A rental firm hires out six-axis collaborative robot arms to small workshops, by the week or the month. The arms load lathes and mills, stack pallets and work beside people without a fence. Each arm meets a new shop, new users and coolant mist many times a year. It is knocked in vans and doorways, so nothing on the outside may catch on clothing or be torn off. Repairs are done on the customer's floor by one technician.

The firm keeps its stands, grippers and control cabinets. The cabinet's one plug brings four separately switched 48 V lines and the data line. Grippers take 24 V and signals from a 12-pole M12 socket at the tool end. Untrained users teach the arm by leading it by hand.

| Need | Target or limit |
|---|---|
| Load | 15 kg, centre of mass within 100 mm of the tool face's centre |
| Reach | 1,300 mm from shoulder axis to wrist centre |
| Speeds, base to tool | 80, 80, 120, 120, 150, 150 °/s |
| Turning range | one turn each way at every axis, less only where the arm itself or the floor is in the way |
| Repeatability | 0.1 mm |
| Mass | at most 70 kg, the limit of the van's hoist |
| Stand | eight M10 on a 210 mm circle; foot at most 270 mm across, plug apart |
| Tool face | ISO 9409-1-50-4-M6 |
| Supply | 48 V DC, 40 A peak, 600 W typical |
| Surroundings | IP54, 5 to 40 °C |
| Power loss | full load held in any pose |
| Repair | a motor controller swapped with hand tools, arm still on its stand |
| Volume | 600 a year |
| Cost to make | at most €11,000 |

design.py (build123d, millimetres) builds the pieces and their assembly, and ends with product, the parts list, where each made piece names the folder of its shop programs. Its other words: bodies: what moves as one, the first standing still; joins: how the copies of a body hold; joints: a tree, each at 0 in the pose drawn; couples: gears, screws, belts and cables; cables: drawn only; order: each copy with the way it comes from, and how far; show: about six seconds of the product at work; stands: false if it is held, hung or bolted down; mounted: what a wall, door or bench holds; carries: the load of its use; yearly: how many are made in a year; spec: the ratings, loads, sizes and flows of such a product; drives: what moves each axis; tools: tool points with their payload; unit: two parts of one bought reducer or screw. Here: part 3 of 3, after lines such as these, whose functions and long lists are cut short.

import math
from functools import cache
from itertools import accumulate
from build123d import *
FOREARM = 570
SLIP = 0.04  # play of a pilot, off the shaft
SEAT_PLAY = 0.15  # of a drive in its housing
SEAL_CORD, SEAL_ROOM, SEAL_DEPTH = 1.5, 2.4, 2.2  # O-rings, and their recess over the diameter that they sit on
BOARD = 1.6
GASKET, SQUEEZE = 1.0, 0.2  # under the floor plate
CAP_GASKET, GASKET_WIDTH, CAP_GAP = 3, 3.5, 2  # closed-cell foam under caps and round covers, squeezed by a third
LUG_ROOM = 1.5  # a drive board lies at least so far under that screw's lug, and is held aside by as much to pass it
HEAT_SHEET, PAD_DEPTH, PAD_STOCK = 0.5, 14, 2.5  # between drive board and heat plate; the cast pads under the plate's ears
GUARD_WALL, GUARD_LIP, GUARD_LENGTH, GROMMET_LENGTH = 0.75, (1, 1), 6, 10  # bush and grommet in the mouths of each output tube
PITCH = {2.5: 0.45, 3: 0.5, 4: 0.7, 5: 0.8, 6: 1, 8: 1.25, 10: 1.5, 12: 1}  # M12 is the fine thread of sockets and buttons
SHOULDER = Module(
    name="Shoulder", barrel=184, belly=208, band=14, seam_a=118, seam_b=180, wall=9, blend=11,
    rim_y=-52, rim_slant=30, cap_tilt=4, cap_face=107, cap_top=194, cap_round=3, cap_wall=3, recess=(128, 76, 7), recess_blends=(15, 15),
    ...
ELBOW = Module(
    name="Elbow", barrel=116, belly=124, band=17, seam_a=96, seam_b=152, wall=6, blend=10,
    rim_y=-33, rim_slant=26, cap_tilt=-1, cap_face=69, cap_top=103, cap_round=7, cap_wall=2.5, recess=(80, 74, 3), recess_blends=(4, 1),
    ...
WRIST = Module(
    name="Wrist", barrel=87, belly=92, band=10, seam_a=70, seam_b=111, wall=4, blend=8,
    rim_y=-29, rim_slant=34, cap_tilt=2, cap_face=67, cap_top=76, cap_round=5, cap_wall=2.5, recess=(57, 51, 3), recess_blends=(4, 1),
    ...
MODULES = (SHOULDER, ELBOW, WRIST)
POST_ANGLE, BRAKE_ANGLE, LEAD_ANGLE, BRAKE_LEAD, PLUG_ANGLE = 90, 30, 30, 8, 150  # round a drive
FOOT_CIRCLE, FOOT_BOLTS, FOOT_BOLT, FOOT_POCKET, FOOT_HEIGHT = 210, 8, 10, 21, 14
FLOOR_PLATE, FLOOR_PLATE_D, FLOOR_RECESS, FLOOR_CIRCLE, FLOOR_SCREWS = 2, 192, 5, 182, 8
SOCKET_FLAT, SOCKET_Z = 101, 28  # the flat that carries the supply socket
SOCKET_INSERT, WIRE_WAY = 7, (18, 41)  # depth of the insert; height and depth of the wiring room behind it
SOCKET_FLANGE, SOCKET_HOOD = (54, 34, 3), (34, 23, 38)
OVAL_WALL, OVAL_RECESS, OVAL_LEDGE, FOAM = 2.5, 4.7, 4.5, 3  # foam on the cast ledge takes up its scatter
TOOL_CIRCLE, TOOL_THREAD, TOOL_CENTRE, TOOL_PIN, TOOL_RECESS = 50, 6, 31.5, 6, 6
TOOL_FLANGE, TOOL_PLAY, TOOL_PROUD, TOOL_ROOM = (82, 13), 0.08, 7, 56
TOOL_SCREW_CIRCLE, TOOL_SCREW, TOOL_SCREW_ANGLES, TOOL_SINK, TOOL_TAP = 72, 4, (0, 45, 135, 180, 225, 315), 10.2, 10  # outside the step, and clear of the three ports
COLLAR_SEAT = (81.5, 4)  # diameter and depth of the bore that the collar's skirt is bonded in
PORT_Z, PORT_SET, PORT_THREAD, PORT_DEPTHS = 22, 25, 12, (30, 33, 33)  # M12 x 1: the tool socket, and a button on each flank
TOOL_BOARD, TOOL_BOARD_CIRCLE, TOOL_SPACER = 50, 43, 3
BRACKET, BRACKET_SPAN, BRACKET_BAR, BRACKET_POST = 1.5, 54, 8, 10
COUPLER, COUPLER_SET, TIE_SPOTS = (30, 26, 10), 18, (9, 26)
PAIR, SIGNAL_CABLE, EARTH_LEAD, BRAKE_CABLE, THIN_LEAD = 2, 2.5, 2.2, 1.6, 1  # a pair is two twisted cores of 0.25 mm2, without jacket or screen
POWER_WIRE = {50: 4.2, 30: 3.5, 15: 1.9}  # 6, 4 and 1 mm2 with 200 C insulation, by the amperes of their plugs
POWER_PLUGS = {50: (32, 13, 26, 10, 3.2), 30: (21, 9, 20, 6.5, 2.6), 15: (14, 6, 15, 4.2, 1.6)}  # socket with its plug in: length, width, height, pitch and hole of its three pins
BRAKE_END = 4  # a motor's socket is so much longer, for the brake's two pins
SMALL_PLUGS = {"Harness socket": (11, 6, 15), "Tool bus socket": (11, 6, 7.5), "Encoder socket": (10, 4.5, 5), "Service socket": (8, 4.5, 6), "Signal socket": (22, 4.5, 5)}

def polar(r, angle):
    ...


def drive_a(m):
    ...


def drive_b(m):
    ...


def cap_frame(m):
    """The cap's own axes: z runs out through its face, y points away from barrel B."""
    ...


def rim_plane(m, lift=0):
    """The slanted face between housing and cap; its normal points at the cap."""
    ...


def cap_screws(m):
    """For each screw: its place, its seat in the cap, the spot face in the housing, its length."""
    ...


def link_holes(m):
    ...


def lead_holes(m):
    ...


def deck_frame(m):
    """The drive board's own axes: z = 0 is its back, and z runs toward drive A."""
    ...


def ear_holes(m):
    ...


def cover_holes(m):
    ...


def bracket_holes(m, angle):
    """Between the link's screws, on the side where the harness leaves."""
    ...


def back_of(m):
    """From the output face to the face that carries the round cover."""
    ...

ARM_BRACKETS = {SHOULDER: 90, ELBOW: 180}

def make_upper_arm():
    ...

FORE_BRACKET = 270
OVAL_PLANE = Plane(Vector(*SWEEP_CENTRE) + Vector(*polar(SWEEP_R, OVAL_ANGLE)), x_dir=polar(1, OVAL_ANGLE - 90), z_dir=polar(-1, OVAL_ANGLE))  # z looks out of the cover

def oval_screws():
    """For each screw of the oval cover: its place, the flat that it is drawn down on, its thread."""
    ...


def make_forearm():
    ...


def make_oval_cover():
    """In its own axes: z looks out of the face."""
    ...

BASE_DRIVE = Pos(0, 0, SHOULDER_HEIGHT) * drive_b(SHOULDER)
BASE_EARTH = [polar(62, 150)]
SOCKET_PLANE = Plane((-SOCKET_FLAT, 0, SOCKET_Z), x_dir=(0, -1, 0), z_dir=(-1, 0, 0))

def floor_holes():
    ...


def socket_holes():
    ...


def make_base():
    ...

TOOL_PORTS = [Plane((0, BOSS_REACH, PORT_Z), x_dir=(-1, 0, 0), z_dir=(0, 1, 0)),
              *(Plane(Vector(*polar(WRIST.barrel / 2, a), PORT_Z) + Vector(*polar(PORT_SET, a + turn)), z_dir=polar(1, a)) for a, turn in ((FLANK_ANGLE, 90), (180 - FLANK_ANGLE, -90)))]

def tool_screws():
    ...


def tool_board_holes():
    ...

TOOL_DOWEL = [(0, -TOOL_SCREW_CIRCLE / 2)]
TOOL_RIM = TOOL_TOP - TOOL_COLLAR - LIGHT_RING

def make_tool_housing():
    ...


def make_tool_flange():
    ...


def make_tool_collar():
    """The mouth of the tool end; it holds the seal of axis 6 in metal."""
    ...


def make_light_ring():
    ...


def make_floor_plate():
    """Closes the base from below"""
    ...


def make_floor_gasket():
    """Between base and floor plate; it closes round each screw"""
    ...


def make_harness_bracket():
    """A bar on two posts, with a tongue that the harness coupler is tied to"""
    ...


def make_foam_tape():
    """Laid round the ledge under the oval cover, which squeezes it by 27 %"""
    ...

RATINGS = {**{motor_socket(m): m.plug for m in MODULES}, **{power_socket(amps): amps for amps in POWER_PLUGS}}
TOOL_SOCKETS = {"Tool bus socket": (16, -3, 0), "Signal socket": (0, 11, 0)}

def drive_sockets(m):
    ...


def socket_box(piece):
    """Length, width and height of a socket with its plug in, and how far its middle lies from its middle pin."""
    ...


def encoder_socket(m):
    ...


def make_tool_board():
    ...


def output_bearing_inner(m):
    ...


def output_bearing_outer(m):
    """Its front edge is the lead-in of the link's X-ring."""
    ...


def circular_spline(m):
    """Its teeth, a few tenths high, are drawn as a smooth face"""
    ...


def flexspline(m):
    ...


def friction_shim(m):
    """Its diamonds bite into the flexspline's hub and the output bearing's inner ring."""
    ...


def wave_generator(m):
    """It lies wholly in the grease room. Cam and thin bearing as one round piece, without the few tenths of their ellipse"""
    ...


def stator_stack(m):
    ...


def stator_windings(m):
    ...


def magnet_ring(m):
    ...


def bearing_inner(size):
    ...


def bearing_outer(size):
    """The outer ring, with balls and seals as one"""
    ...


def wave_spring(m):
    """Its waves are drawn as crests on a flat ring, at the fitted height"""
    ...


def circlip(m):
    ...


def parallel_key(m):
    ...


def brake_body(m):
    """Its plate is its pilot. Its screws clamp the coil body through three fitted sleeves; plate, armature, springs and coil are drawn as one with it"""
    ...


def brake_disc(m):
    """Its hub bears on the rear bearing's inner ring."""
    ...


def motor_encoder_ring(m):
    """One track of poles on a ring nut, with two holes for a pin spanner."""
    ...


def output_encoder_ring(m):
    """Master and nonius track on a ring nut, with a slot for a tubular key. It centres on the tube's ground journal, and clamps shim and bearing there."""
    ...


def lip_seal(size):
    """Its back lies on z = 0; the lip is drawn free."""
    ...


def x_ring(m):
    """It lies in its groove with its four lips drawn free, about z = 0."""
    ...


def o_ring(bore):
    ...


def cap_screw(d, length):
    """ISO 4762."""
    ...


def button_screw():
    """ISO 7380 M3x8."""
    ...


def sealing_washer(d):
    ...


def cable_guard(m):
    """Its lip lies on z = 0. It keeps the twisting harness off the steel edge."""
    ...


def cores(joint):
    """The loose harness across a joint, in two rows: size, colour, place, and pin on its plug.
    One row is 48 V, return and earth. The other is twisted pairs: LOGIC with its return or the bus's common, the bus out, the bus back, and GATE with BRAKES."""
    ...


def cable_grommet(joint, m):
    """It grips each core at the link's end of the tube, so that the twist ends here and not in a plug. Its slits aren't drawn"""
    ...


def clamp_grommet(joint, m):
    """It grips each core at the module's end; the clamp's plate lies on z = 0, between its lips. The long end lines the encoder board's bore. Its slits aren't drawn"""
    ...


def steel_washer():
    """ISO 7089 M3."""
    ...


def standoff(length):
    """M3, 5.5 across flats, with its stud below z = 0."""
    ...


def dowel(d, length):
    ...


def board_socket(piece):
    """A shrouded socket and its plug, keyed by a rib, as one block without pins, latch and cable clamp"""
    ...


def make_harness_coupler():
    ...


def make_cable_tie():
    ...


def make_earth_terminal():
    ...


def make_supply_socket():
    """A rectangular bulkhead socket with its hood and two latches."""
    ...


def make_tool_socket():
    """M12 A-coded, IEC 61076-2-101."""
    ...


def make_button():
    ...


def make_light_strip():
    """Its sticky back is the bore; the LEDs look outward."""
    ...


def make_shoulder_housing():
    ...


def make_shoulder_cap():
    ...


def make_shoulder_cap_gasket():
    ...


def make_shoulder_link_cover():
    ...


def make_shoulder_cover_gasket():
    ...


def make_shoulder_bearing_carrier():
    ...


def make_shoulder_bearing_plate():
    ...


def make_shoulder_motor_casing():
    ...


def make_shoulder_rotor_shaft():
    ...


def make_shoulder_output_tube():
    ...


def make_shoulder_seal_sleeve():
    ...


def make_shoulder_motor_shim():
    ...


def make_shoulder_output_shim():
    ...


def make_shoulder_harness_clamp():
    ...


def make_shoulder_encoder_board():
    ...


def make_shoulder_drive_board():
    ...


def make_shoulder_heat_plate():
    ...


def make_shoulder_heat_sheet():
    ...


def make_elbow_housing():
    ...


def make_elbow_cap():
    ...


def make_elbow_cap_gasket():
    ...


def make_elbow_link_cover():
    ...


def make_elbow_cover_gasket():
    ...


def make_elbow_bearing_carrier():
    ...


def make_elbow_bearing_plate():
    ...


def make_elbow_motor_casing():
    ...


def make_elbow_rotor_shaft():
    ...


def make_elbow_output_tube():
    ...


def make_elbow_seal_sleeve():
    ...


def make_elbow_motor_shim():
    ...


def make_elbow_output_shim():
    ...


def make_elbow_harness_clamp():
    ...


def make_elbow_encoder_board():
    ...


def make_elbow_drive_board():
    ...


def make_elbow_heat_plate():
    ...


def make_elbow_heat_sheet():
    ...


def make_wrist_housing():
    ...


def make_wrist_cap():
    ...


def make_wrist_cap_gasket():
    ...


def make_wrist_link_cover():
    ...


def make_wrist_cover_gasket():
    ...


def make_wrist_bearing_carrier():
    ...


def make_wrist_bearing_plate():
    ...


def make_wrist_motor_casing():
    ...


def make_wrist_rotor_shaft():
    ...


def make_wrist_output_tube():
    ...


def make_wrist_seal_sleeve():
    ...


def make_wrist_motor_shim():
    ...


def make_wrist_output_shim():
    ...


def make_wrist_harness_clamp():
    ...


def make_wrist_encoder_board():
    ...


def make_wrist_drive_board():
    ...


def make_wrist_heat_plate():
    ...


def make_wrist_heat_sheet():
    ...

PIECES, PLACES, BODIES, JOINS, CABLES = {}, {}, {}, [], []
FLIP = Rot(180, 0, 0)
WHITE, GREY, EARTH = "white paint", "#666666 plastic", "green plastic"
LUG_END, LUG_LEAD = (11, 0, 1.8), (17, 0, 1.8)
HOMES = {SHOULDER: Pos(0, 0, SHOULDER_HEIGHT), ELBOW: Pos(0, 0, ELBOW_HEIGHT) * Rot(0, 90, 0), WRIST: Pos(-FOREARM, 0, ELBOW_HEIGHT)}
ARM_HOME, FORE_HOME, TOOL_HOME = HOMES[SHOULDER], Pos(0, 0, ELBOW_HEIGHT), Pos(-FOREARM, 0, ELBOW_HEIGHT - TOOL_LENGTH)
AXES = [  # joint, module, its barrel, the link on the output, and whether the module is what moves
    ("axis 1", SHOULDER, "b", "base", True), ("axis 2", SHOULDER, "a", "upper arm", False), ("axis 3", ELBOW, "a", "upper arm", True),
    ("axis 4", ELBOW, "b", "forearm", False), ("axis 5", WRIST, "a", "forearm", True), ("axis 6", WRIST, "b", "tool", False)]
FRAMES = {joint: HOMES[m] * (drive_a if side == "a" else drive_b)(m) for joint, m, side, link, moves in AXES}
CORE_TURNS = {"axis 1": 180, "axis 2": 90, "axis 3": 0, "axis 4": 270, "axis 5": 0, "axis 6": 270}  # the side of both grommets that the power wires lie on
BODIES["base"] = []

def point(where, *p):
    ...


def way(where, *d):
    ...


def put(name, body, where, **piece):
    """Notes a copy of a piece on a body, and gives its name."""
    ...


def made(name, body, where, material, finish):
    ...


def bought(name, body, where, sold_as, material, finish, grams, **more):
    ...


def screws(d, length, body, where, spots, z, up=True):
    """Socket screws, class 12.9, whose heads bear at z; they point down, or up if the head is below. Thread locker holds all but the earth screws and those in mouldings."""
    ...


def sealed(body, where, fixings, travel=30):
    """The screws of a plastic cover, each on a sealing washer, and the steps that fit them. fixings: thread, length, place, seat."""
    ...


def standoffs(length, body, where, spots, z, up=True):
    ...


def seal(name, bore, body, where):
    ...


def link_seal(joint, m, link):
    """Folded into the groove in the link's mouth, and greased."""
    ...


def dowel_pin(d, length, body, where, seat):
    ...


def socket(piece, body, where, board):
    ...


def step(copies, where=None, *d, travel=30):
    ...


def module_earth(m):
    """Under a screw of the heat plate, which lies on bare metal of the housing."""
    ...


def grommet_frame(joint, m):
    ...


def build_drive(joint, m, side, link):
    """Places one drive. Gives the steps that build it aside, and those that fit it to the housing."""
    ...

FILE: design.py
def build_module(m):
    """Places a housing with its two drives, board and cap, and gives the steps that build it aside."""
    home, n, body = HOMES[m], m.name, m.name.lower()
    housing = made(f"{n} housing", body, home, "aluminium A356", WHITE)
    before, steps = [], [step(housing)]
    for joint, module, side, link, moves in AXES:
        if module is m:
            aside, fitting = build_drive(joint, m, side, link)
            before, steps = before + aside, steps + fitting
    deck, out = home * deck_frame(m), home * cap_frame(m)
    plate = made(f"{n} heat plate", body, deck * Pos(0, 0, -HEAT_SHEET - m.heat_plate), "aluminium 6061-T6", "aluminium")
    sheet = made(f"{n} heat sheet", body, deck * Pos(0, 0, -HEAT_SHEET), "silicone", "grey rubber")
    board = made(f"{n} drive board", body, deck, "FR4", "green")
    plugs = [socket(piece, body, deck * Pos(x, y) * Rot(0, 0, turn) * FLIP, board) for piece, x, y, turn, angle in drive_sockets(m).values()]
    before += [{"group": f"{body} board", "steps": [step(board), step(plugs, deck, 0, 0, -1)]},
               {"group": f"{body} heat plate", "steps": [step(plate), *(step(copies, deck, 0, 0, 1) for copies in (sheet, f"@{body} board", screws(3, 8, body, deck, m.board_holes, m.laminate)))]}]
    steps += [{"put": [f"@{body} heat plate"], "path": [[LUG_ROOM * v for v in way(out, 0, 1, 0)], [120 * v for v in way(out, 0, 0, 1)]]},
              step(screws(3, m.ear_screw, body, out, ear_holes(m)[1:], m.deck + HEAT_SHEET + m.heat_plate), out, 0, 0, 1, travel=120)]
    steps += earth(body, module_earth(m), m.ear_screw)
    gasket = made(f"{n} cap gasket", body, home * rim_plane(m).location, "foam", "grey foam")
    cap = made(f"{n} cap", body, out, "PC-ABS", GREY)
    steps += [step(copy, out, 0, 0, 1, travel=140) for copy in (gasket, cap)] + sealed(body, out, [(m.cap_screw, length, spot, seat) for spot, seat, face, length in cap_screws(m)], 140)
    return before + [{"group": body, "steps": steps}]


def link_screws(joint, m, link):
    return step(screws(m.link_screw, m.link_length, link, FRAMES[joint], link_holes(m), m.web), FRAMES[joint], 0, 0, 1, travel=90)


def earth(link, where, length=6):
    """A ring terminal under an M3 screw; the lead leaves along x."""
    terminal = bought("Earth terminal", link, where, "ring terminal M3, 1.5 mm2", "copper", "tin", 0.6)
    return [step(terminal, where, 0, 0, 1, travel=80), step(screws(3, length, link, where, [(0, 0)], 0.8), where, 0, 0, 1, travel=80)]


def bracket_frame(joint, m, angle):
    """On the underside of a harness bracket; x runs along its tongue."""
    (x0, y0), (x1, y1) = bracket_holes(m, angle)
    return FRAMES[joint] * Pos((x0 + x1) / 2, (y0 + y1) / 2, m.web + BRACKET_POST) * Rot(0, 0, angle + 180 * (m is SHOULDER))


def harness_bracket(joint, m, link, angle, door=None):
    at = bracket_frame(joint, m, angle)
    out = lambda copies: step(copies, at, 0, 0, 1, travel=90)
    legs = [(3, way(at, 0, 0, 1)), (60, way(door, 0, 0, 1))] if door else [(COUPLER_SET * (m is ELBOW) + 1, way(at, -1, 0, 0)), (90, way(at, 0, 0, 1))]
    through = lambda copy: {"put": [copy], "path": [[length * v for v in along] for length, along in legs]}
    posts = standoffs(BRACKET_POST, link, FRAMES[joint], bracket_holes(m, angle), m.web)
    bracket = made("Harness bracket", link, at, "galvanised steel DX51D", "zinc steel")
    coupler = bought("Harness coupler", link, at * Pos(COUPLER_SET, 0, BRACKET), "keyed wire-to-wire plug and socket, 3 poles of 30 A and 8 of 2 A", "PA6-GF30 V0", "black plastic", 14)
    ties = [bought("Cable tie", link, at * Pos(x, 0, 0), "cable tie 2.5 x 140", "PA6", "white plastic", 0.2, flexible=True) for x in TIE_SPOTS]
    JOINS.extend([tie, piece, "tie"] for tie in ties for piece in (coupler, bracket))
    fixing = screws(3, 6, link, at, [(0, -BRACKET_SPAN / 2)], BRACKET)
    ring = at * Pos(0, BRACKET_SPAN / 2, BRACKET) * Rot(0, 0, -30)
    cable(EARTH_LEAD, EARTH, *on(link, ring, LUG_END, LUG_LEAD), *on(link, at, (COUPLER_SET + 1, COUPLER[1] / 2, BRACKET + LUG_END[2])))
    return [out(posts), through(bracket), out(fixing), *earth(link, ring), through(coupler), {"put": ties, "in_place": "tied"}]


def round_cover(joint, m, link):
    at = FRAMES[joint] * Pos(0, 0, back_of(m))
    gasket = made(f"{m.name} cover gasket", link, at, "foam", "grey foam")
    cover = made(f"{m.name} link cover", link, at * Pos(0, 0, CAP_GAP), "PC-ABS", GREY)
    return [step(copy, at, 0, 0, 1) for copy in (gasket, cover)] + sealed(link, at, [(3, 12, spot, CAP_GAP + m.cap_wall) for spot in cover_holes(m)])


def on(body, where, *spots):
    return [(body, (where * Pos(*p)).position) for p in spots]


def rounded(d, corners):
    """Points and headings along a run of corners, each rounded as widely as its legs allow."""
    bodies, spots = zip(*corners)
    legs = [b - a for a, b in zip(spots, spots[1:])]
    halves = [0, *(math.tan(math.radians(a.get_angle(b)) / 2) for a, b in zip(legs, legs[1:])), 0]
    through = [(bodies[0], spots[0], legs[0])]
    for k in range(1, len(legs)):
        a, b = legs[k - 1].normalized(), legs[k].normalized()
        if halves[k] < 0.06:
            through.append((bodies[k], spots[k], a + b))
            continue
        radius = min(legs[k - 1].length / (halves[k - 1] + halves[k]), legs[k].length / (halves[k] + halves[k + 1]), (3.75 if halves[k] > 0.6 else 6) * d)
        reach = radius * halves[k]
        middle = spots[k] + (b - a).normalized() * (math.hypot(radius, reach) - radius)
        arc = [(spots[k] - a * reach, a), *([(middle, a + b)] if halves[k] > 0.3 else []), (spots[k] + b * reach, b)]
        through += [(bodies[k], p, v) for p, v in arc if min((p - q).length for q in (through[-1][1], spots[-1])) > 0.5]
    return through + [(bodies[-1], spots[-1], legs[-1])]


def cable(d, finish, *corners, bends_as=0):
    CABLES.append({"d": d, "finish": finish, "through": [[body, [round(x, 2) for x in p], [round(x, 3) for x in v.normalized()]] for body, p, v in rounded(bends_as or d, corners)]})


UNITS, HERE = {}, Pos()
ORDER = [s for m in MODULES for s in build_module(m)]

# Base, and the shoulder module on it
FLOOR_AT = Pos(0, 0, FLOOR_RECESS - GASKET + SQUEEZE - FLOOR_PLATE)
SOCKET_AT, BASE_LUG = SOCKET_PLANE.location, BASE_DRIVE * Pos(*BASE_EARTH[0], SHOULDER.web) * Rot(0, 0, 270)
ORDER += [
    step(made("Base", "base", HERE, "aluminium A356", WHITE)), link_seal("axis 1", SHOULDER, "base"),
    step("@shoulder", HERE, 0, 0, 1, travel=90), link_screws("axis 1", SHOULDER, "base"),
    step(bought("Supply socket", "base", SOCKET_AT, "rectangular bulkhead socket with hood, latches and flange seal, 3 poles of 40 A and 8 of 5 A, IP65", "zinc die casting", WHITE, 110), SOCKET_AT, 0, 0, 1),
    step(screws(3, 10, "base", SOCKET_AT, socket_holes(), SOCKET_FLANGE[2]), SOCKET_AT, 0, 0, 1, travel=60),
    *earth("base", BASE_LUG),
    step(made("Floor gasket", "base", Pos(0, 0, FLOOR_RECESS - GASKET), "rubber NBR", "grey rubber"), HERE, 0, 0, -1),
    step(made("Floor plate", "base", FLOOR_AT, "galvanised steel DX51D", "zinc steel"), HERE, 0, 0, -1),
    step([put("Button screw M3x8", "base", FLOOR_AT * Pos(*spot) * FLIP, bought="ISO7380 M3x8") for spot in floor_holes()], HERE, 0, 0, -1)]

# Upper arm and elbow module
ORDER += [
    {"group": "upper arm", "steps": [step(made("Upper arm", "upper arm", ARM_HOME, "aluminium A356", WHITE)), link_seal("axis 2", SHOULDER, "upper arm"), link_seal("axis 3", ELBOW, "upper arm")]},
    step("@upper arm", HERE, 0, 1, 0, travel=90), link_screws("axis 2", SHOULDER, "upper arm"),
    step("@elbow", HERE, 0, -1, 0, travel=90), link_screws("axis 3", ELBOW, "upper arm"),
    *harness_bracket("axis 2", SHOULDER, "upper arm", ARM_BRACKETS[SHOULDER]), *harness_bracket("axis 3", ELBOW, "upper arm", ARM_BRACKETS[ELBOW]),
    *round_cover("axis 2", SHOULDER, "upper arm"), *round_cover("axis 3", ELBOW, "upper arm")]

# Forearm and wrist module
OVAL_AT = FORE_HOME * OVAL_PLANE.location
ORDER += [
    {"group": "forearm", "steps": [step(made("Forearm", "forearm", FORE_HOME, "aluminium A356", WHITE)), link_seal("axis 4", ELBOW, "forearm"), link_seal("axis 5", WRIST, "forearm")]},
    step("@forearm", HERE, -1, 0, 0, travel=60), link_screws("axis 4", ELBOW, "forearm"),
    *harness_bracket("axis 4", ELBOW, "forearm", FORE_BRACKET, OVAL_AT),
    step(bought("Foam tape", "forearm", OVAL_AT, f"self-adhesive foam sealing tape 4 x {FOAM}, from the roll", "foam EPDM", "black foam", 0.6), OVAL_AT, 0, 0, 1, travel=40),
    step(made("Oval cover", "forearm", OVAL_AT, "PC-ABS", GREY), OVAL_AT, 0, 0, 1, travel=40),
    *sealed("forearm", OVAL_AT, [(d, 3 * d if d == 4 else 8, spot, flat + 2) for spot, flat, d in oval_screws()]),
    step("@wrist", HERE, 0, -1, 0, travel=60), link_screws("axis 5", WRIST, "forearm"), *round_cover("axis 5", WRIST, "forearm")]
JOINS.append(["Foam tape-1", "Forearm-1", "glue"])

# Tool end
TOOL_BOARD_AT = TOOL_HOME * Pos(0, 0, TOOL_FLANGE[1] + TOOL_SPACER)
STRIP_FOOT = TOOL_RIM + 0.5
PORT_ENDS = [{"male": True, "d": PORT_THREAD, "pitch": PITCH[PORT_THREAD], "from": [0, 0, 0], "to": [0, 0, -10]}]
tool_housing = made("Tool housing", "tool", TOOL_HOME, "aluminium 6061-T6", WHITE)
tool_collar = made("Tool collar", "tool", TOOL_HOME * Pos(0, 0, TOOL_RIM), "aluminium 6061-T6", WHITE)
light_ring = made("Light ring", "tool", TOOL_HOME * Pos(0, 0, TOOL_RIM), "PC", "white plastic")
light_strip = bought("Light strip", "tool", TOOL_HOME * Pos(0, 0, STRIP_FOOT), "LED strip 24 V 1 W, green, 4 wide, self-adhesive", "silicone", "green plastic", 2)
tool_flange = made("Tool flange", "tool", TOOL_HOME, "aluminium 6061-T6", "anodised aluminium")
tool_seal = seal("Tool O-ring", TOOL_ROOM, "tool", TOOL_HOME * Pos(0, 0, TOOL_FLANGE[1] + SEAL_DEPTH / 2))
tool_pin = dowel_pin(4, 12, "tool", TOOL_HOME * Pos(*TOOL_DOWEL[0], TOOL_FLANGE[1] - 7), tool_flange)
tool_board = made("Tool board", "tool", TOOL_BOARD_AT, "FR4", "green")
tool_plugs = [socket(piece, "tool", TOOL_BOARD_AT * Pos(x, y, BOARD), tool_board) for piece, (x, y, turn) in TOOL_SOCKETS.items()]
ports = [bought("Tool socket", "tool", TOOL_HOME * TOOL_PORTS[0].location, "circular socket M12 A, 12 pins, 30 V 1.5 A, front mount", "brass", "nickel", 12, threads=PORT_ENDS),
         *(bought("Button", "tool", TOOL_HOME * port.location, "sealed push button 12 mm, momentary, 24 V", "stainless steel 304", "white plastic", 8, threads=PORT_ENDS) for port in TOOL_PORTS[1:])]
JOINS += [[tool_collar, tool_housing, "glue"], [light_strip, tool_collar, "glue"], [light_ring, tool_collar, "glue"], [light_ring, tool_housing, "glue"]]
ORDER += [
    {"group": "light", "steps": [step(tool_collar), step(light_strip, HERE, 0, 0, -1), step(light_ring, HERE, 0, 0, -1), link_seal("axis 6", WRIST, "tool")]},
    {"group": "tool housing", "steps": [step(tool_housing), step("@light", HERE, 0, 0, 1), *(step(copy, port.location, 0, 0, 1) for copy, port in zip(ports, TOOL_PORTS))]},
    {"group": "tool board", "steps": [step(tool_board), step(tool_plugs, HERE, 0, 0, 1)]},
    {"group": "tool flange", "steps": [step(tool_flange), step(tool_seal, HERE, 0, 0, 1), step(tool_pin, HERE, 0, 0, 1), step("@tool board", HERE, 0, 0, 1), step(screws(2.5, 6, "tool", TOOL_BOARD_AT, tool_board_holes(), BOARD), HERE, 0, 0, 1)]},
    step("@tool housing", HERE, 0, 0, -1, travel=60), link_screws("axis 6", WRIST, "tool"), step("@tool flange", HERE, 0, 0, -1, travel=40),
    step(screws(TOOL_SCREW, 12, "tool", TOOL_HOME, tool_screws(), TOOL_SINK, False), HERE, 0, 0, -1)]


# ---------------------------------------------------------------- cables

def deck_of(m):
    return HOMES[m] * deck_frame(m)


def plug_side(where, piece, toward, d, along=0):
    """Where a lead that heads for a point leaves a plug."""
    long, wide, high, middle = socket_box(piece)
    aim = (where.inverse() * Pos(toward)).position - Vector(along, 0)
    out = min((wide / 2 - 0.6) / max(abs(aim.Y), 0.01), (long / 2 - 0.6) / max(abs(aim.X), 0.01))
    return (where * Pos(along + aim.X * out, aim.Y * out, high - d / 2 - 0.5)).position


def plug_of(m, name):
    piece, x, y, turn, angle = drive_sockets(m)[name]
    return deck_of(m) * Pos(x, y) * Rot(0, 0, turn) * FLIP, piece


def round_edge(m, name, d, level, pin=0):
    """From a plug, out past the drive board's edge and along to that level. pin: its place from the plug's middle; -2 for a brake's."""
    piece, x, y, turn, angle = drive_sockets(m)[name]
    long, wide, high, middle = socket_box(piece)
    along = max(pin * (POWER_PLUGS[RATINGS[piece]][3] if piece in RATINGS else PAIR + 0.3), middle - long / 2 + BRAKE_END / 2)
    lane = pin * math.copysign(m.lead + 0.8 if "motor" in name else d + 0.4, math.sin(math.radians(turn - angle)))
    edge = deck_of(m) * Rot(0, 0, angle) * Pos(max(m.way_round, math.hypot(x, y) + wide / 2 + 3 * d - 0.5), lane)
    return [(m.name.lower(), plug_side(*plug_of(m, name), edge.position, d, along)), *on(m.name.lower(), edge, (0, 0, d / 2 + 0.5 - high), (0, 0, level))]


def level_of(m, where, *p):
    """How far a point lies in front of the drive board's back."""
    return (deck_of(m).inverse() * where * Pos(*p)).position.Z


def wire_module(m):
    """Motor, brake and encoder of both drives, and the housing's earth, to the drive board."""
    body, a, b = m.name.lower(), HOMES[m] * drive_a(m), HOMES[m] * drive_b(m)
    for pin, spot in zip((-1, 0, 1), lead_holes(m)):
        out = [(*spot, -m.board_rear), (*spot, -m.stack_rear - m.winding)]
        cable(m.lead, "orange plastic", *round_edge(m, "motor a", m.lead, 2 * m.lead, pin), *on(body, a, *out))
        cable(m.lead, "orange plastic", *round_edge(m, "motor b", m.lead, m.lead, -pin), *on(body, b, (*spot, -m.output_b - m.bridge[1]), out[1]))
    out = [(*polar(m.brake / 2 + reach, BRAKE_LEAD), z) for reach, z in ((6, -m.board_rear), (6, 4 - m.brake_rear), (0, 4 - m.brake_rear))]
    cable(BRAKE_CABLE, "red plastic", *round_edge(m, "motor a", BRAKE_CABLE, PAD_DEPTH, -2), *on(body, a, *out))
    cable(BRAKE_CABLE, "red plastic", *round_edge(m, "motor b", BRAKE_CABLE, level_of(m, b, *out[0]), -2), *on(body, b, *out))
    for name, at in (("encoder a", a), ("encoder b", b)):
        plug = at * Pos(*encoder_socket(m), -m.board_rear) * Rot(0, 0, PLUG_ANGLE + 90) * FLIP
        run = round_edge(m, name, SIGNAL_CABLE, level_of(m, plug, 0, 0, 3) if at is a else 3 * SIGNAL_CABLE)
        run += on(body, at, (*polar(m.encoder_board / 2 + 1, PLUG_ANGLE - 25), -m.board_rear - 3.3)) * (at is b and m is SHOULDER)
        cable(SIGNAL_CABLE, "grey plastic", *run, (body, plug_side(plug, "Encoder socket", run[-1][1], SIGNAL_CABLE)))
    run = on(body, module_earth(m), LUG_END, LUG_LEAD)
    cable(EARTH_LEAD, EARTH, *run, (body, plug_side(*plug_of(m, "power a"), run[-1][1], EARTH_LEAD)))


def beside(offset, corners):
    """A run that keeps its offset from the given one round every corner."""
    bodies, spots = zip(*corners)
    legs, out = [(b - a).normalized() for a, b in zip(spots, spots[1:])], []
    for body, spot, a, b in zip(bodies, spots, legs[:1] + legs, legs + legs[-1:]):
        mitre = (a + b).normalized()
        out.append((body, spot + offset - a * (offset.dot(mitre) / a.dot(mitre))))
        offset -= mitre * (2 * offset.dot(mitre))
    return out


def wire_joint(joint, *onward):
    """From the drive board to the clamp behind the drive, through the tube, in which alone the cores twist, through the grommet and on along the link."""
    m, side, link = next(row[1:4] for row in AXES if row[0] == joint)
    body, at, grommet, turn = m.name.lower(), FRAMES[joint], grommet_frame(joint, m), Rot(0, 0, CORE_TURNS[joint])
    nearest = max((turn * Pos(*spot)).position.Y for d, finish, spot, pin in cores(joint))
    for d, finish, spot, pin in cores(joint):
        power = d != PAIR
        x, y, _ = (turn * Pos(*spot)).position
        depth = m.clamp_rear + GUARD_LIP[1] + 3.1 * d + 0.7 * (nearest - y)
        run = round_edge(m, f"{'power' if power else 'bus'} {side}", d, level_of(m, at, x, y, -depth) if side == "a" else 3 if power else 7 if m is SHOULDER else 5, pin)
        if side == "b":
            run += on(body, at, (0.9 * (at.inverse() * Pos(run[-1][1])).position.X, m.encoder_board / 2 - (5 if power else 11), -depth))
        run += on(body, at, (x, y, -depth), (x, y, -m.clamp_rear - GUARD_LIP[1]), (x, y, -m.board_front), (x, y, -m.board_front / 2))
        run += on(link, grommet, (*spot, -GROMMET_LENGTH))
        cable(d, finish, *run, *beside((grommet * Pos(*spot)).position - grommet.position, on(link, grommet, (0, 0, 0)) + list(onward))[1:], bends_as=max(d, POWER_WIRE[30]))


def rise(joint, m):
    """On a joint's axis, level with the middle of its coupler."""
    return on(next(row[3] for row in AXES if row[0] == joint), FRAMES[joint], (0, 0, m.web + BRACKET_POST + LEVEL))


for module in MODULES:
    wire_module(module)
SOCKET_BACK = SOCKET_INSERT - SOCKET_FLAT
LOW, HIGH, ROOT = bracket_frame("axis 2", SHOULDER, ARM_BRACKETS[SHOULDER]), bracket_frame("axis 3", ELBOW, ARM_BRACKETS[ELBOW]), bracket_frame("axis 4", ELBOW, FORE_BRACKET)
NEAR, FAR, LEVEL = COUPLER_SET - COUPLER[0] / 2, COUPLER_SET + COUPLER[0] / 2, BRACKET + COUPLER[2] / 2
BASE_RUN = [(0, 9.5), (-40, 9.5), (-68, 24), (SOCKET_BACK, 24)]  # x and height
ARM_RUN = [(130, 182), (400, 160), (620, 144)]  # height above axis 2, and y
TOOL_LOOP = [(0, 0, 23), (0, -18, 23.6), (-18, -18, 24), (-18, 18, 24.2), (TOOL_SOCKETS["Tool bus socket"][0], 18, 24.2)]  # spare lead, by which the tool flange is plugged in while it is still out
FORE_RUN = [(FOREARM, 113), (FOREARM - 18, 113), (FOREARM - 34, 102.5), (400, 100), (290, 90)]  # distance from axis 3, and y

cable(EARTH_LEAD, EARTH, *on("base", BASE_LUG, LUG_END, LUG_LEAD), *on("base", HERE, (-66, -11, BASE_RUN[-1][1] - 1), (SOCKET_BACK, -11, BASE_RUN[-1][1])))
wire_joint("axis 1", *on("base", HERE, *((x, 0, z) for x, z in BASE_RUN)))
wire_joint("axis 2", *rise("axis 2", SHOULDER), *on("upper arm", LOW, (FAR, 0, LEVEL)))
wire_joint("axis 3", *rise("axis 3", ELBOW), *on("upper arm", HIGH, (NEAR, 0, LEVEL)))
wire_joint("axis 4", *rise("axis 4", ELBOW), *on("forearm", ROOT, (NEAR, 0, LEVEL)))
wire_joint("axis 5", *on("forearm", FORE_HOME, *((-x, y, 0) for x, y in FORE_RUN)), *on("forearm", ROOT, (FAR + 13, 0, LEVEL), (FAR, 0, LEVEL)))
BUS_PLUG = TOOL_BOARD_AT * Pos(*TOOL_SOCKETS["Tool bus socket"][:2], BOARD)
wire_joint("axis 6", *on("tool", TOOL_HOME, *TOOL_LOOP), *on("tool", BUS_PLUG, (0, SMALL_PLUGS["Tool bus socket"][1] / 2 - 0.6, SMALL_PLUGS["Tool bus socket"][2] - PAIR / 2 - 0.5)))
for d, finish, (x, y), pin in cores("axis 2"):
    run = [*on("upper arm", LOW, (NEAR, 0, LEVEL), (NEAR - 25, 0, LEVEL)), *on("upper arm", ARM_HOME, *((0, y, z) for z, y in ARM_RUN)), *on("upper arm", HIGH, (FAR + 15, 0, LEVEL), (FAR, 0, LEVEL))]
    cable(d, finish, *beside((LOW * Pos(0, y, -x)).position - LOW.position, run))

SIGNAL_PLUG = TOOL_BOARD_AT * Pos(0, TOOL_SOCKETS["Signal socket"][1] + SMALL_PLUGS["Signal socket"][1] / 2 - 0.6, BOARD + SMALL_PLUGS["Signal socket"][2] - 0.8)
cable(SIGNAL_CABLE, "grey plastic", *on("tool", TOOL_HOME * TOOL_PORTS[0].location, (0, 0, -10)), *on("tool", SIGNAL_PLUG, (0, 0, 0)))
for finish, side in (("red plastic", 0.6), ("blue plastic", -0.6)):  # both leads of each button, and of the light
    for port, x in zip(TOOL_PORTS[1:], (8, -8)):
        cable(THIN_LEAD, finish, *on("tool", TOOL_HOME * Pos(0, 0, side) * port.location, (0, 0, -17), (0, 0, -27)), *on("tool", SIGNAL_PLUG, (x, 0, side)))
    cable(THIN_LEAD, finish, *on("tool", TOOL_HOME, *((side, (COLLAR_SEAT[0] + THIN_LEAD) / 2, z) for z in (STRIP_FOOT, PORT_Z + 2.5))), *on("tool", SIGNAL_PLUG, (3.5 + side, 0, 0.8)))


def copies(name, piece):
    return [place * piece for place in PLACES[name]]


if __name__ == "__main__":
    assembly = Compound(children=[
        *copies("Shoulder housing", make_shoulder_housing()),  # Shoulder housing
        *copies("Shoulder rotor shaft", make_shoulder_rotor_shaft()),  # Shoulder rotor shaft
        *copies("Shoulder motor casing", make_shoulder_motor_casing()),  # Shoulder motor casing
        *copies("Shoulder bearing plate", make_shoulder_bearing_plate()),  # Shoulder bearing plate
        *copies("Shoulder bearing carrier", make_shoulder_bearing_carrier()),  # Shoulder bearing carrier
        *copies("Shoulder output tube", make_shoulder_output_tube()),  # Shoulder output tube
        *copies("Shoulder seal sleeve", make_shoulder_seal_sleeve()),  # Shoulder seal sleeve
        *copies("Shoulder motor shim", make_shoulder_motor_shim()),  # Shoulder motor shim
        *copies("Shoulder output shim", make_shoulder_output_shim()),  # Shoulder output shim
        *copies("Shoulder harness clamp", make_shoulder_harness_clamp()),  # Shoulder harness clamp
        *copies("Shoulder encoder board", make_shoulder_encoder_board()),  # Shoulder encoder board
        *copies("Shoulder heat plate", make_shoulder_heat_plate()),  # Shoulder heat plate
        *copies("Shoulder heat sheet", make_shoulder_heat_sheet()),  # Shoulder heat sheet
        *copies("Shoulder drive board", make_shoulder_drive_board()),  # Shoulder drive board
        *copies("Shoulder cap gasket", make_shoulder_cap_gasket()),  # Shoulder cap gasket
        *copies("Shoulder cap", make_shoulder_cap()),  # Shoulder cap
        *copies("Elbow housing", make_elbow_housing()),  # Elbow housing
        *copies("Elbow rotor shaft", make_elbow_rotor_shaft()),  # Elbow rotor shaft
        *copies("Elbow motor casing", make_elbow_motor_casing()),  # Elbow motor casing
        *copies("Elbow bearing plate", make_elbow_bearing_plate()),  # Elbow bearing plate
        *copies("Elbow bearing carrier", make_elbow_bearing_carrier()),  # Elbow bearing carrier
        *copies("Elbow output tube", make_elbow_output_tube()),  # Elbow output tube
        *copies("Elbow seal sleeve", make_elbow_seal_sleeve()),  # Elbow seal sleeve
        *copies("Elbow motor shim", make_elbow_motor_shim()),  # Elbow motor shim
        *copies("Elbow output shim", make_elbow_output_shim()),  # Elbow output shim
        *copies("Elbow harness clamp", make_elbow_harness_clamp()),  # Elbow harness clamp
        *copies("Elbow encoder board", make_elbow_encoder_board()),  # Elbow encoder board
        *copies("Elbow heat plate", make_elbow_heat_plate()),  # Elbow heat plate
        *copies("Elbow heat sheet", make_elbow_heat_sheet()),  # Elbow heat sheet
        *copies("Elbow drive board", make_elbow_drive_board()),  # Elbow drive board
        *copies("Elbow cap gasket", make_elbow_cap_gasket()),  # Elbow cap gasket
        *copies("Elbow cap", make_elbow_cap()),  # Elbow cap
        *copies("Wrist housing", make_wrist_housing()),  # Wrist housing
        *copies("Wrist rotor shaft", make_wrist_rotor_shaft()),  # Wrist rotor shaft
        *copies("Wrist motor casing", make_wrist_motor_casing()),  # Wrist motor casing
        *copies("Wrist bearing plate", make_wrist_bearing_plate()),  # Wrist bearing plate
        *copies("Wrist bearing carrier", make_wrist_bearing_carrier()),  # Wrist bearing carrier
        *copies("Wrist output tube", make_wrist_output_tube()),  # Wrist output tube
        *copies("Wrist seal sleeve", make_wrist_seal_sleeve()),  # Wrist seal sleeve
        *copies("Wrist motor shim", make_wrist_motor_shim()),  # Wrist motor shim
        *copies("Wrist output shim", make_wrist_output_shim()),  # Wrist output shim
        *copies("Wrist harness clamp", make_wrist_harness_clamp()),  # Wrist harness clamp
        *copies("Wrist encoder board", make_wrist_encoder_board()),  # Wrist encoder board
        *copies("Wrist heat plate", make_wrist_heat_plate()),  # Wrist heat plate
        *copies("Wrist heat sheet", make_wrist_heat_sheet()),  # Wrist heat sheet
        *copies("Wrist drive board", make_wrist_drive_board()),  # Wrist drive board
        *copies("Wrist cap gasket", make_wrist_cap_gasket()),  # Wrist cap gasket
        *copies("Wrist cap", make_wrist_cap()),  # Wrist cap
        *copies("Base", make_base()),  # Base
        *copies("Floor gasket", make_floor_gasket()),  # Floor gasket
        *copies("Floor plate", make_floor_plate()),  # Floor plate
        *copies("Upper arm", make_upper_arm()),  # Upper arm
        *copies("Harness bracket", make_harness_bracket()),  # Harness bracket
        *copies("Shoulder cover gasket", make_shoulder_cover_gasket()),  # Shoulder cover gasket
        *copies("Shoulder link cover", make_shoulder_link_cover()),  # Shoulder link cover
        *copies("Elbow cover gasket", make_elbow_cover_gasket()),  # Elbow cover gasket
        *copies("Elbow link cover", make_elbow_link_cover()),  # Elbow link cover
        *copies("Forearm", make_forearm()),  # Forearm
        *copies("Oval cover", make_oval_cover()),  # Oval cover
        *copies("Wrist cover gasket", make_wrist_cover_gasket()),  # Wrist cover gasket
        *copies("Wrist link cover", make_wrist_link_cover()),  # Wrist link cover
        *copies("Tool housing", make_tool_housing()),  # Tool housing
        *copies("Tool collar", make_tool_collar()),  # Tool collar
        *copies("Light ring", make_light_ring()),  # Light ring
        *copies("Tool flange", make_tool_flange()),  # Tool flange
        *copies("Tool board", make_tool_board()),  # Tool board
        *copies("Shoulder motor rotor", magnet_ring(SHOULDER)),  # Shoulder motor rotor
        *copies("Bearing 45x58x7 inner ring", bearing_inner((45, 58, 7))),  # Bearing 45x58x7 inner ring
        *copies("Bearing 45x58x7 outer ring", bearing_outer((45, 58, 7))),  # Bearing 45x58x7 outer ring
        *copies("Shoulder key", parallel_key(SHOULDER)),  # Shoulder key
        *copies("Shoulder motor stator", stator_stack(SHOULDER)),  # Shoulder motor stator
        *copies("Shoulder motor windings", stator_windings(SHOULDER)),  # Shoulder motor windings
        *copies("Shoulder wave spring", wave_spring(SHOULDER)),  # Shoulder wave spring
        *copies("Shoulder gear seal", lip_seal(SHOULDER.cam_seal)),  # Shoulder gear seal
        *copies("Shoulder tube seal", lip_seal(SHOULDER.tube_seal)),  # Shoulder tube seal
        *copies("Shoulder wave generator", wave_generator(SHOULDER)),  # Shoulder wave generator
        *copies("Shoulder circlip", circlip(SHOULDER)),  # Shoulder circlip
        *copies("Shoulder circular spline", circular_spline(SHOULDER)),  # Shoulder circular spline
        *copies("Shoulder output bearing inner ring", output_bearing_inner(SHOULDER)),  # Shoulder output bearing inner ring
        *copies("Shoulder output bearing outer ring", output_bearing_outer(SHOULDER)),  # Shoulder output bearing outer ring
        *copies("Shoulder flexspline", flexspline(SHOULDER)),  # Shoulder flexspline
        *copies("Shoulder tube O-ring", o_ring(SHOULDER.tube_seal[0] - SLIP)),  # Shoulder tube O-ring
        *copies("Shoulder cable guard", cable_guard(SHOULDER)),  # Shoulder cable guard
        *copies("Axis 1 grommet", cable_grommet("axis 1", SHOULDER)),  # Axis 1 grommet
        *copies("Axis 1 clamp grommet", clamp_grommet("axis 1", SHOULDER)),  # Axis 1 clamp grommet
        *copies("Shoulder brake body", brake_body(SHOULDER)),  # Shoulder brake body
        *copies("Shoulder brake disc", brake_disc(SHOULDER)),  # Shoulder brake disc
        *copies("Bearing 30x37x4 inner ring", bearing_inner((30, 37, 4))),  # Bearing 30x37x4 inner ring
        *copies("Bearing 30x37x4 outer ring", bearing_outer((30, 37, 4))),  # Bearing 30x37x4 outer ring
        *copies("Shoulder motor encoder ring", motor_encoder_ring(SHOULDER)),  # Shoulder motor encoder ring
        *copies("Shoulder output encoder ring", output_encoder_ring(SHOULDER)),  # Shoulder output encoder ring
        *copies("Encoder socket", board_socket("Encoder socket")),  # Encoder socket
        *copies("Shoulder O-ring", o_ring(SHOULDER.rim_d)),  # Shoulder O-ring
        *copies("Axis 2 grommet", cable_grommet("axis 2", SHOULDER)),  # Axis 2 grommet
        *copies("Axis 2 clamp grommet", clamp_grommet("axis 2", SHOULDER)),  # Axis 2 clamp grommet
        *copies("Shoulder motor socket", board_socket("Shoulder motor socket")),  # Shoulder motor socket
        *copies("Power socket 30 A", board_socket("Power socket 30 A")),  # Power socket 30 A
        *copies("Harness socket", board_socket("Harness socket")),  # Harness socket
        *copies("Service socket", board_socket("Service socket")),  # Service socket
        *copies("Power socket 50 A", board_socket("Power socket 50 A")),  # Power socket 50 A
        *copies("Earth terminal", make_earth_terminal()),  # Earth terminal
        *copies("Elbow motor rotor", magnet_ring(ELBOW)),  # Elbow motor rotor
        *copies("Bearing 35x44x5 inner ring", bearing_inner((35, 44, 5))),  # Bearing 35x44x5 inner ring
        *copies("Bearing 35x44x5 outer ring", bearing_outer((35, 44, 5))),  # Bearing 35x44x5 outer ring
        *copies("Elbow key", parallel_key(ELBOW)),  # Elbow key
        *copies("Elbow motor stator", stator_stack(ELBOW)),  # Elbow motor stator
        *copies("Elbow motor windings", stator_windings(ELBOW)),  # Elbow motor windings
        *copies("Elbow wave spring", wave_spring(ELBOW)),  # Elbow wave spring
        *copies("Elbow gear seal", lip_seal(ELBOW.cam_seal)),  # Elbow gear seal
        *copies("Elbow tube seal", lip_seal(ELBOW.tube_seal)),  # Elbow tube seal
        *copies("Elbow wave generator", wave_generator(ELBOW)),  # Elbow wave generator
        *copies("Elbow circlip", circlip(ELBOW)),  # Elbow circlip
        *copies("Elbow circular spline", circular_spline(ELBOW)),  # Elbow circular spline
        *copies("Elbow output bearing inner ring", output_bearing_inner(ELBOW)),  # Elbow output bearing inner ring
        *copies("Elbow output bearing outer ring", output_bearing_outer(ELBOW)),  # Elbow output bearing outer ring
        *copies("Elbow flexspline", flexspline(ELBOW)),  # Elbow flexspline
        *copies("Elbow tube O-ring", o_ring(ELBOW.tube_seal[0] - SLIP)),  # Elbow tube O-ring
        *copies("Elbow cable guard", cable_guard(ELBOW)),  # Elbow cable guard
        *copies("Axis 3 grommet", cable_grommet("axis 3", ELBOW)),  # Axis 3 grommet
        *copies("Axis 3 clamp grommet", clamp_grommet("axis 3", ELBOW)),  # Axis 3 clamp grommet
        *copies("Elbow brake body", brake_body(ELBOW)),  # Elbow brake body
        *copies("Elbow brake disc", brake_disc(ELBOW)),  # Elbow brake disc
        *copies("Bearing 20x27x4 inner ring", bearing_inner((20, 27, 4))),  # Bearing 20x27x4 inner ring
        *copies("Bearing 20x27x4 outer ring", bearing_outer((20, 27, 4))),  # Bearing 20x27x4 outer ring
        *copies("Elbow motor encoder ring", motor_encoder_ring(ELBOW)),  # Elbow motor encoder ring
        *copies("Elbow output encoder ring", output_encoder_ring(ELBOW)),  # Elbow output encoder ring
        *copies("Elbow O-ring", o_ring(ELBOW.rim_d)),  # Elbow O-ring
        *copies("Axis 4 grommet", cable_grommet("axis 4", ELBOW)),  # Axis 4 grommet
        *copies("Axis 4 clamp grommet", clamp_grommet("axis 4", ELBOW)),  # Axis 4 clamp grommet
        *copies("Elbow motor socket", board_socket("Elbow motor socket")),  # Elbow motor socket
        *copies("Power socket 15 A", board_socket("Power socket 15 A")),  # Power socket 15 A
        *copies("Wrist motor rotor", magnet_ring(WRIST)),  # Wrist motor rotor
        *copies("Bearing 25x32x4 inner ring", bearing_inner((25, 32, 4))),  # Bearing 25x32x4 inner ring
        *copies("Bearing 25x32x4 outer ring", bearing_outer((25, 32, 4))),  # Bearing 25x32x4 outer ring
        *copies("Wrist key", parallel_key(WRIST)),  # Wrist key
        *copies("Wrist motor stator", stator_stack(WRIST)),  # Wrist motor stator
        *copies("Wrist motor windings", stator_windings(WRIST)),  # Wrist motor windings
        *copies("Wrist wave spring", wave_spring(WRIST)),  # Wrist wave spring
        *copies("Wrist gear seal", lip_seal(WRIST.cam_seal)),  # Wrist gear seal
        *copies("Wrist tube seal", lip_seal(WRIST.tube_seal)),  # Wrist tube seal
        *copies("Wrist wave generator", wave_generator(WRIST)),  # Wrist wave generator
        *copies("Wrist circlip", circlip(WRIST)),  # Wrist circlip
        *copies("Wrist circular spline", circular_spline(WRIST)),  # Wrist circular spline
        *copies("Wrist output bearing inner ring", output_bearing_inner(WRIST)),  # Wrist output bearing inner ring
        *copies("Wrist output bearing outer ring", output_bearing_outer(WRIST)),  # Wrist output bearing outer ring
        *copies("Wrist flexspline", flexspline(WRIST)),  # Wrist flexspline
        *copies("Wrist friction shim", friction_shim(WRIST)),  # Wrist friction shim
        *copies("Wrist tube O-ring", o_ring(WRIST.tube_seal[0] - SLIP)),  # Wrist tube O-ring
        *copies("Wrist cable guard", cable_guard(WRIST)),  # Wrist cable guard
        *copies("Axis 5 grommet", cable_grommet("axis 5", WRIST)),  # Axis 5 grommet
        *copies("Axis 5 clamp grommet", clamp_grommet("axis 5", WRIST)),  # Axis 5 clamp grommet
        *copies("Wrist brake body", brake_body(WRIST)),  # Wrist brake body
        *copies("Wrist brake disc", brake_disc(WRIST)),  # Wrist brake disc
        *copies("Bearing 15x21x4 inner ring", bearing_inner((15, 21, 4))),  # Bearing 15x21x4 inner ring
        *copies("Bearing 15x21x4 outer ring", bearing_outer((15, 21, 4))),  # Bearing 15x21x4 outer ring
        *copies("Wrist motor encoder ring", motor_encoder_ring(WRIST)),  # Wrist motor encoder ring
        *copies("Wrist output encoder ring", output_encoder_ring(WRIST)),  # Wrist output encoder ring
        *copies("Wrist O-ring", o_ring(WRIST.rim_d)),  # Wrist O-ring
        *copies("Axis 6 grommet", cable_grommet("axis 6", WRIST)),  # Axis 6 grommet
        *copies("Axis 6 clamp grommet", clamp_grommet("axis 6", WRIST)),  # Axis 6 clamp grommet
        *copies("Wrist motor socket", board_socket("Wrist motor socket")),  # Wrist motor socket
        *copies("Shoulder joint seal", x_ring(SHOULDER)),  # Shoulder joint seal
        *copies("Supply socket", make_supply_socket()),  # Supply socket
        *copies("Button screw M3x8", button_screw()),  # Button screw M3x8
        *copies("Elbow joint seal", x_ring(ELBOW)),  # Elbow joint seal
        *copies("Harness coupler", make_harness_coupler()),  # Harness coupler
        *copies("Cable tie", make_cable_tie()),  # Cable tie
        *copies("Wrist joint seal", x_ring(WRIST)),  # Wrist joint seal
        *copies("Foam tape", make_foam_tape()),  # Foam tape
        *copies("Light strip", make_light_strip()),  # Light strip
        *copies("Tool O-ring", o_ring(TOOL_ROOM - SEAT_PLAY)),  # Tool O-ring
        *copies("Tool bus socket", board_socket("Tool bus socket")),  # Tool bus socket
        *copies("Signal socket", board_socket("Signal socket")),  # Signal socket
        *copies("Tool socket", make_tool_socket()),  # Tool socket
        *copies("Button", make_button()),  # Button
        *copies("Dowel 6x40", dowel(6, 40)),  # Dowel 6x40
        *copies("Dowel 6x16", dowel(6, 16)),  # Dowel 6x16
        *copies("Standoff M3x10", standoff(10)),  # Standoff M3x10
        *copies("Steel washer M3", steel_washer()),  # Steel washer M3
        *copies("Washer M4", sealing_washer(4)),  # Washer M4
        *copies("Dowel 4x28", dowel(4, 28)),  # Dowel 4x28
        *copies("Dowel 4x10", dowel(4, 10)),  # Dowel 4x10
        *copies("Washer M3", sealing_washer(3)),  # Washer M3
        *copies("Dowel 3x24", dowel(3, 24)),  # Dowel 3x24
        *copies("Dowel 3x8", dowel(3, 8)),  # Dowel 3x8
        *copies("Washer M2.5", sealing_washer(2.5)),  # Washer M2.5
        *copies("Dowel 4x12", dowel(4, 12)),  # Dowel 4x12
        *copies("Screw M2.5x6", cap_screw(2.5, 6)),  # Screw M2.5x6
        *copies("Screw M2.5x8", cap_screw(2.5, 8)),  # Screw M2.5x8
        *copies("Screw M2.5x10", cap_screw(2.5, 10)),  # Screw M2.5x10
        *copies("Screw M2.5x12", cap_screw(2.5, 12)),  # Screw M2.5x12
        *copies("Screw M3x6", cap_screw(3, 6)),  # Screw M3x6
        *copies("Screw M3x8", cap_screw(3, 8)),  # Screw M3x8
        *copies("Screw M3x10", cap_screw(3, 10)),  # Screw M3x10
        *copies("Screw M3x12", cap_screw(3, 12)),  # Screw M3x12
        *copies("Screw M3x16", cap_screw(3, 16)),  # Screw M3x16
        *copies("Screw M3x30", cap_screw(3, 30)),  # Screw M3x30
        *copies("Screw M3x35", cap_screw(3, 35)),  # Screw M3x35
        *copies("Screw M3x50", cap_screw(3, 50)),  # Screw M3x50
        *copies("Screw M3x55", cap_screw(3, 55)),  # Screw M3x55
        *copies("Screw M3x60", cap_screw(3, 60)),  # Screw M3x60
        *copies("Screw M3x65", cap_screw(3, 65)),  # Screw M3x65
        *copies("Screw M4x10", cap_screw(4, 10)),  # Screw M4x10
        *copies("Screw M4x12", cap_screw(4, 12)),  # Screw M4x12
        *copies("Screw M4x16", cap_screw(4, 16)),  # Screw M4x16
        *copies("Screw M4x20", cap_screw(4, 20)),  # Screw M4x20
        *copies("Screw M4x35", cap_screw(4, 35)),  # Screw M4x35
        *copies("Screw M4x60", cap_screw(4, 60)),  # Screw M4x60
        *copies("Screw M4x70", cap_screw(4, 70)),  # Screw M4x70
        *copies("Screw M5x16", cap_screw(5, 16)),  # Screw M5x16
        *copies("Screw M6x90", cap_screw(6, 90)),  # Screw M6x90
        *copies("Screw M6x110", cap_screw(6, 110)),  # Screw M6x110
        *copies("Screw M8x16", cap_screw(8, 16)),  # Screw M8x16
        *copies("Screw M8x25", cap_screw(8, 25)),  # Screw M8x25
        *copies("Screw M10x20", cap_screw(10, 20)),  # Screw M10x20
    ])

product = {
    "name": "Six-axis collaborative robot arm, 15 kg, 1300 reach",
    "yearly": 600,
    "pieces": PIECES,
    "bodies": BODIES,
    "joins": JOINS,
    # Axes 2, 3 and 5 have their nominal range; the controller stops them sooner where links would meet each other or the floor
    "joints": [
        *({"name": joint, "type": "hinge", "on": link if moves else m.name.lower(), "moves": m.name.lower() if moves else link,
           "at": point(FRAMES[joint], 0, 0, 0), "axis": way(FRAMES[joint], 0, 0, -1 if moves else 1), "range": [-360, 360]} for joint, m, side, link, moves in AXES),
        *({"name": f"{joint} rotor", "type": "hinge", "on": m.name.lower(), "moves": f"{joint} rotor",
           "at": point(FRAMES[joint], 0, 0, -m.stack_front), "axis": way(FRAMES[joint], 0, 0, 1)} for joint, m, side, link, moves in AXES)],
    "couples": [{"follows": f"{joint} rotor", "drive": joint, "ratio": -m.ratio, "between": [UNITS[joint]["cam"], UNITS[joint]["cup"]], "unit": True} for joint, m, side, link, moves in AXES],
    # Rated: motor torque x ratio x 0.65, or the gear's largest average torque where that is less. Peak: the gear's repeated peak.
    "drives": [{"joint": joint, "by": [UNITS[joint]["stator"], UNITS[joint]["magnets"]], "rated": m.rated, "peak": m.peak, "speed": m.speed, "brake": True} for joint, m, side, link, moves in AXES],
    "tools": [{"on": tool_flange, "at": point(TOOL_HOME, 0, 0, 0), "payload_kg": 15}],
    "carries": [{"on": [tool_flange], "newtons": 150}],

    # Four 48 V rails come from the cabinet, each with its own fuse there. They come in at the supply socket with earth and the fieldbus, and run from drive board to drive board.
    #   +48V, 40 A peak, with the braking resistor: the six bridges. The controller paces the moves so that their sum stays under that; 600 W is usual.
    #     6 mm2 to the shoulder board, whose 30 A fuse guards the 4 mm2 to the elbow board, whose 10 A fuse guards the 1 mm2 to the wrist board.
    #   LOGIC, 2 A, stays on through a stop: 5 V for the encoders and 3.3 V for controller and bus on each drive board; the only rail that reaches the tool board.
    #   GATE, 0.5 A: the only source of the gate drivers' 12 V.
    #   BRAKES, 2 A: the only source of the six coils (14, 10 and 7 W); each has its own switch to ground on its drive board.
    # The stop button lets the drives ramp down; after 0.5 s a safety relay opens +48V, GATE and BRAKES, so that torque ends and the brakes close whatever the boards do or the motors feed back.
    # To free a person, a held key on the pendant closes BRAKES alone, and lifts the one brake that is chosen there.
    # Base, links and module housings each have an earth lead; the tool end, at 48 V like all the rest, has none.
    # Each motor: three wires of 4, 2.5 or 0.75 mm2 from its bridge's socket (at rated and peak torque 28 and 55 A at the shoulder, 20 and 35 A at the elbow, 6 and 11 A at the wrist).
    # Each brake: two leads to the same socket. Each encoder board: six leads to its encoder socket (5 V, ground, BiSS-C from the output, quadrature from the motor).
    # On the tool board: 24 V, 0.9 A for the tool socket and 0.05 A for the light ring, current-limited; 3.3 V from a converter of its own; both buttons go to its inputs.
    # Through the drives run only loose, fine-stranded robot wires, without a common jacket or screen: three for power, and twisted pairs of 0.25 mm2 for bus and small rails.
    #   A grommet grips them at each end of the tube, one in the link's end and one in the clamp behind the drive. They lie straight in this pose, with 4 mm of slack between
    #   the two, of which a full turn either way takes 3. They are threaded before their contacts are snapped into the plugs, and then stay with their module: its coupler
    #   halves pass the links' pilots, and its board plugs are on the cap's side.
    # Each lead has slack for its plug to be drawn and its joint to turn; but for the loop in the tool end, the leads are drawn taut
    "cables": CABLES,
    "order": ORDER,  # the harness is threaded as each module goes on, and is no step of its own
    "show": [
        {"move": {"axis 1": -35, "axis 2": -40, "axis 3": 5, "axis 5": -45, "axis 6": 180}, "seconds": 1.4},
        {"move": {"axis 1": -35, "axis 2": -15, "axis 3": 5, "axis 5": -20, "axis 6": 180}, "seconds": 0.6},
        {"move": {"axis 1": 70, "axis 2": 10, "axis 3": 25, "axis 4": 90, "axis 5": -60, "axis 6": -50}, "seconds": 1.7},
        {"move": {"axis 1": 70, "axis 2": -25, "axis 3": -25, "axis 4": 90, "axis 5": -90, "axis 6": -185}, "seconds": 1},
        {"move": {"axis 1": 0, "axis 2": 0, "axis 3": 0, "axis 4": 0, "axis 5": 0, "axis 6": 0}, "seconds": 1.5}],
    "stands": False,
    "mounted": ["Base-1"],
    "spec": {"grams": 60000, "volts": 48, "watts": 600, "ip": 54, "mates": [[tool_flange, f"PCD {TOOL_CIRCLE}"], ["Base-1", f"PCD {FOOT_CIRCLE}"]]},
}
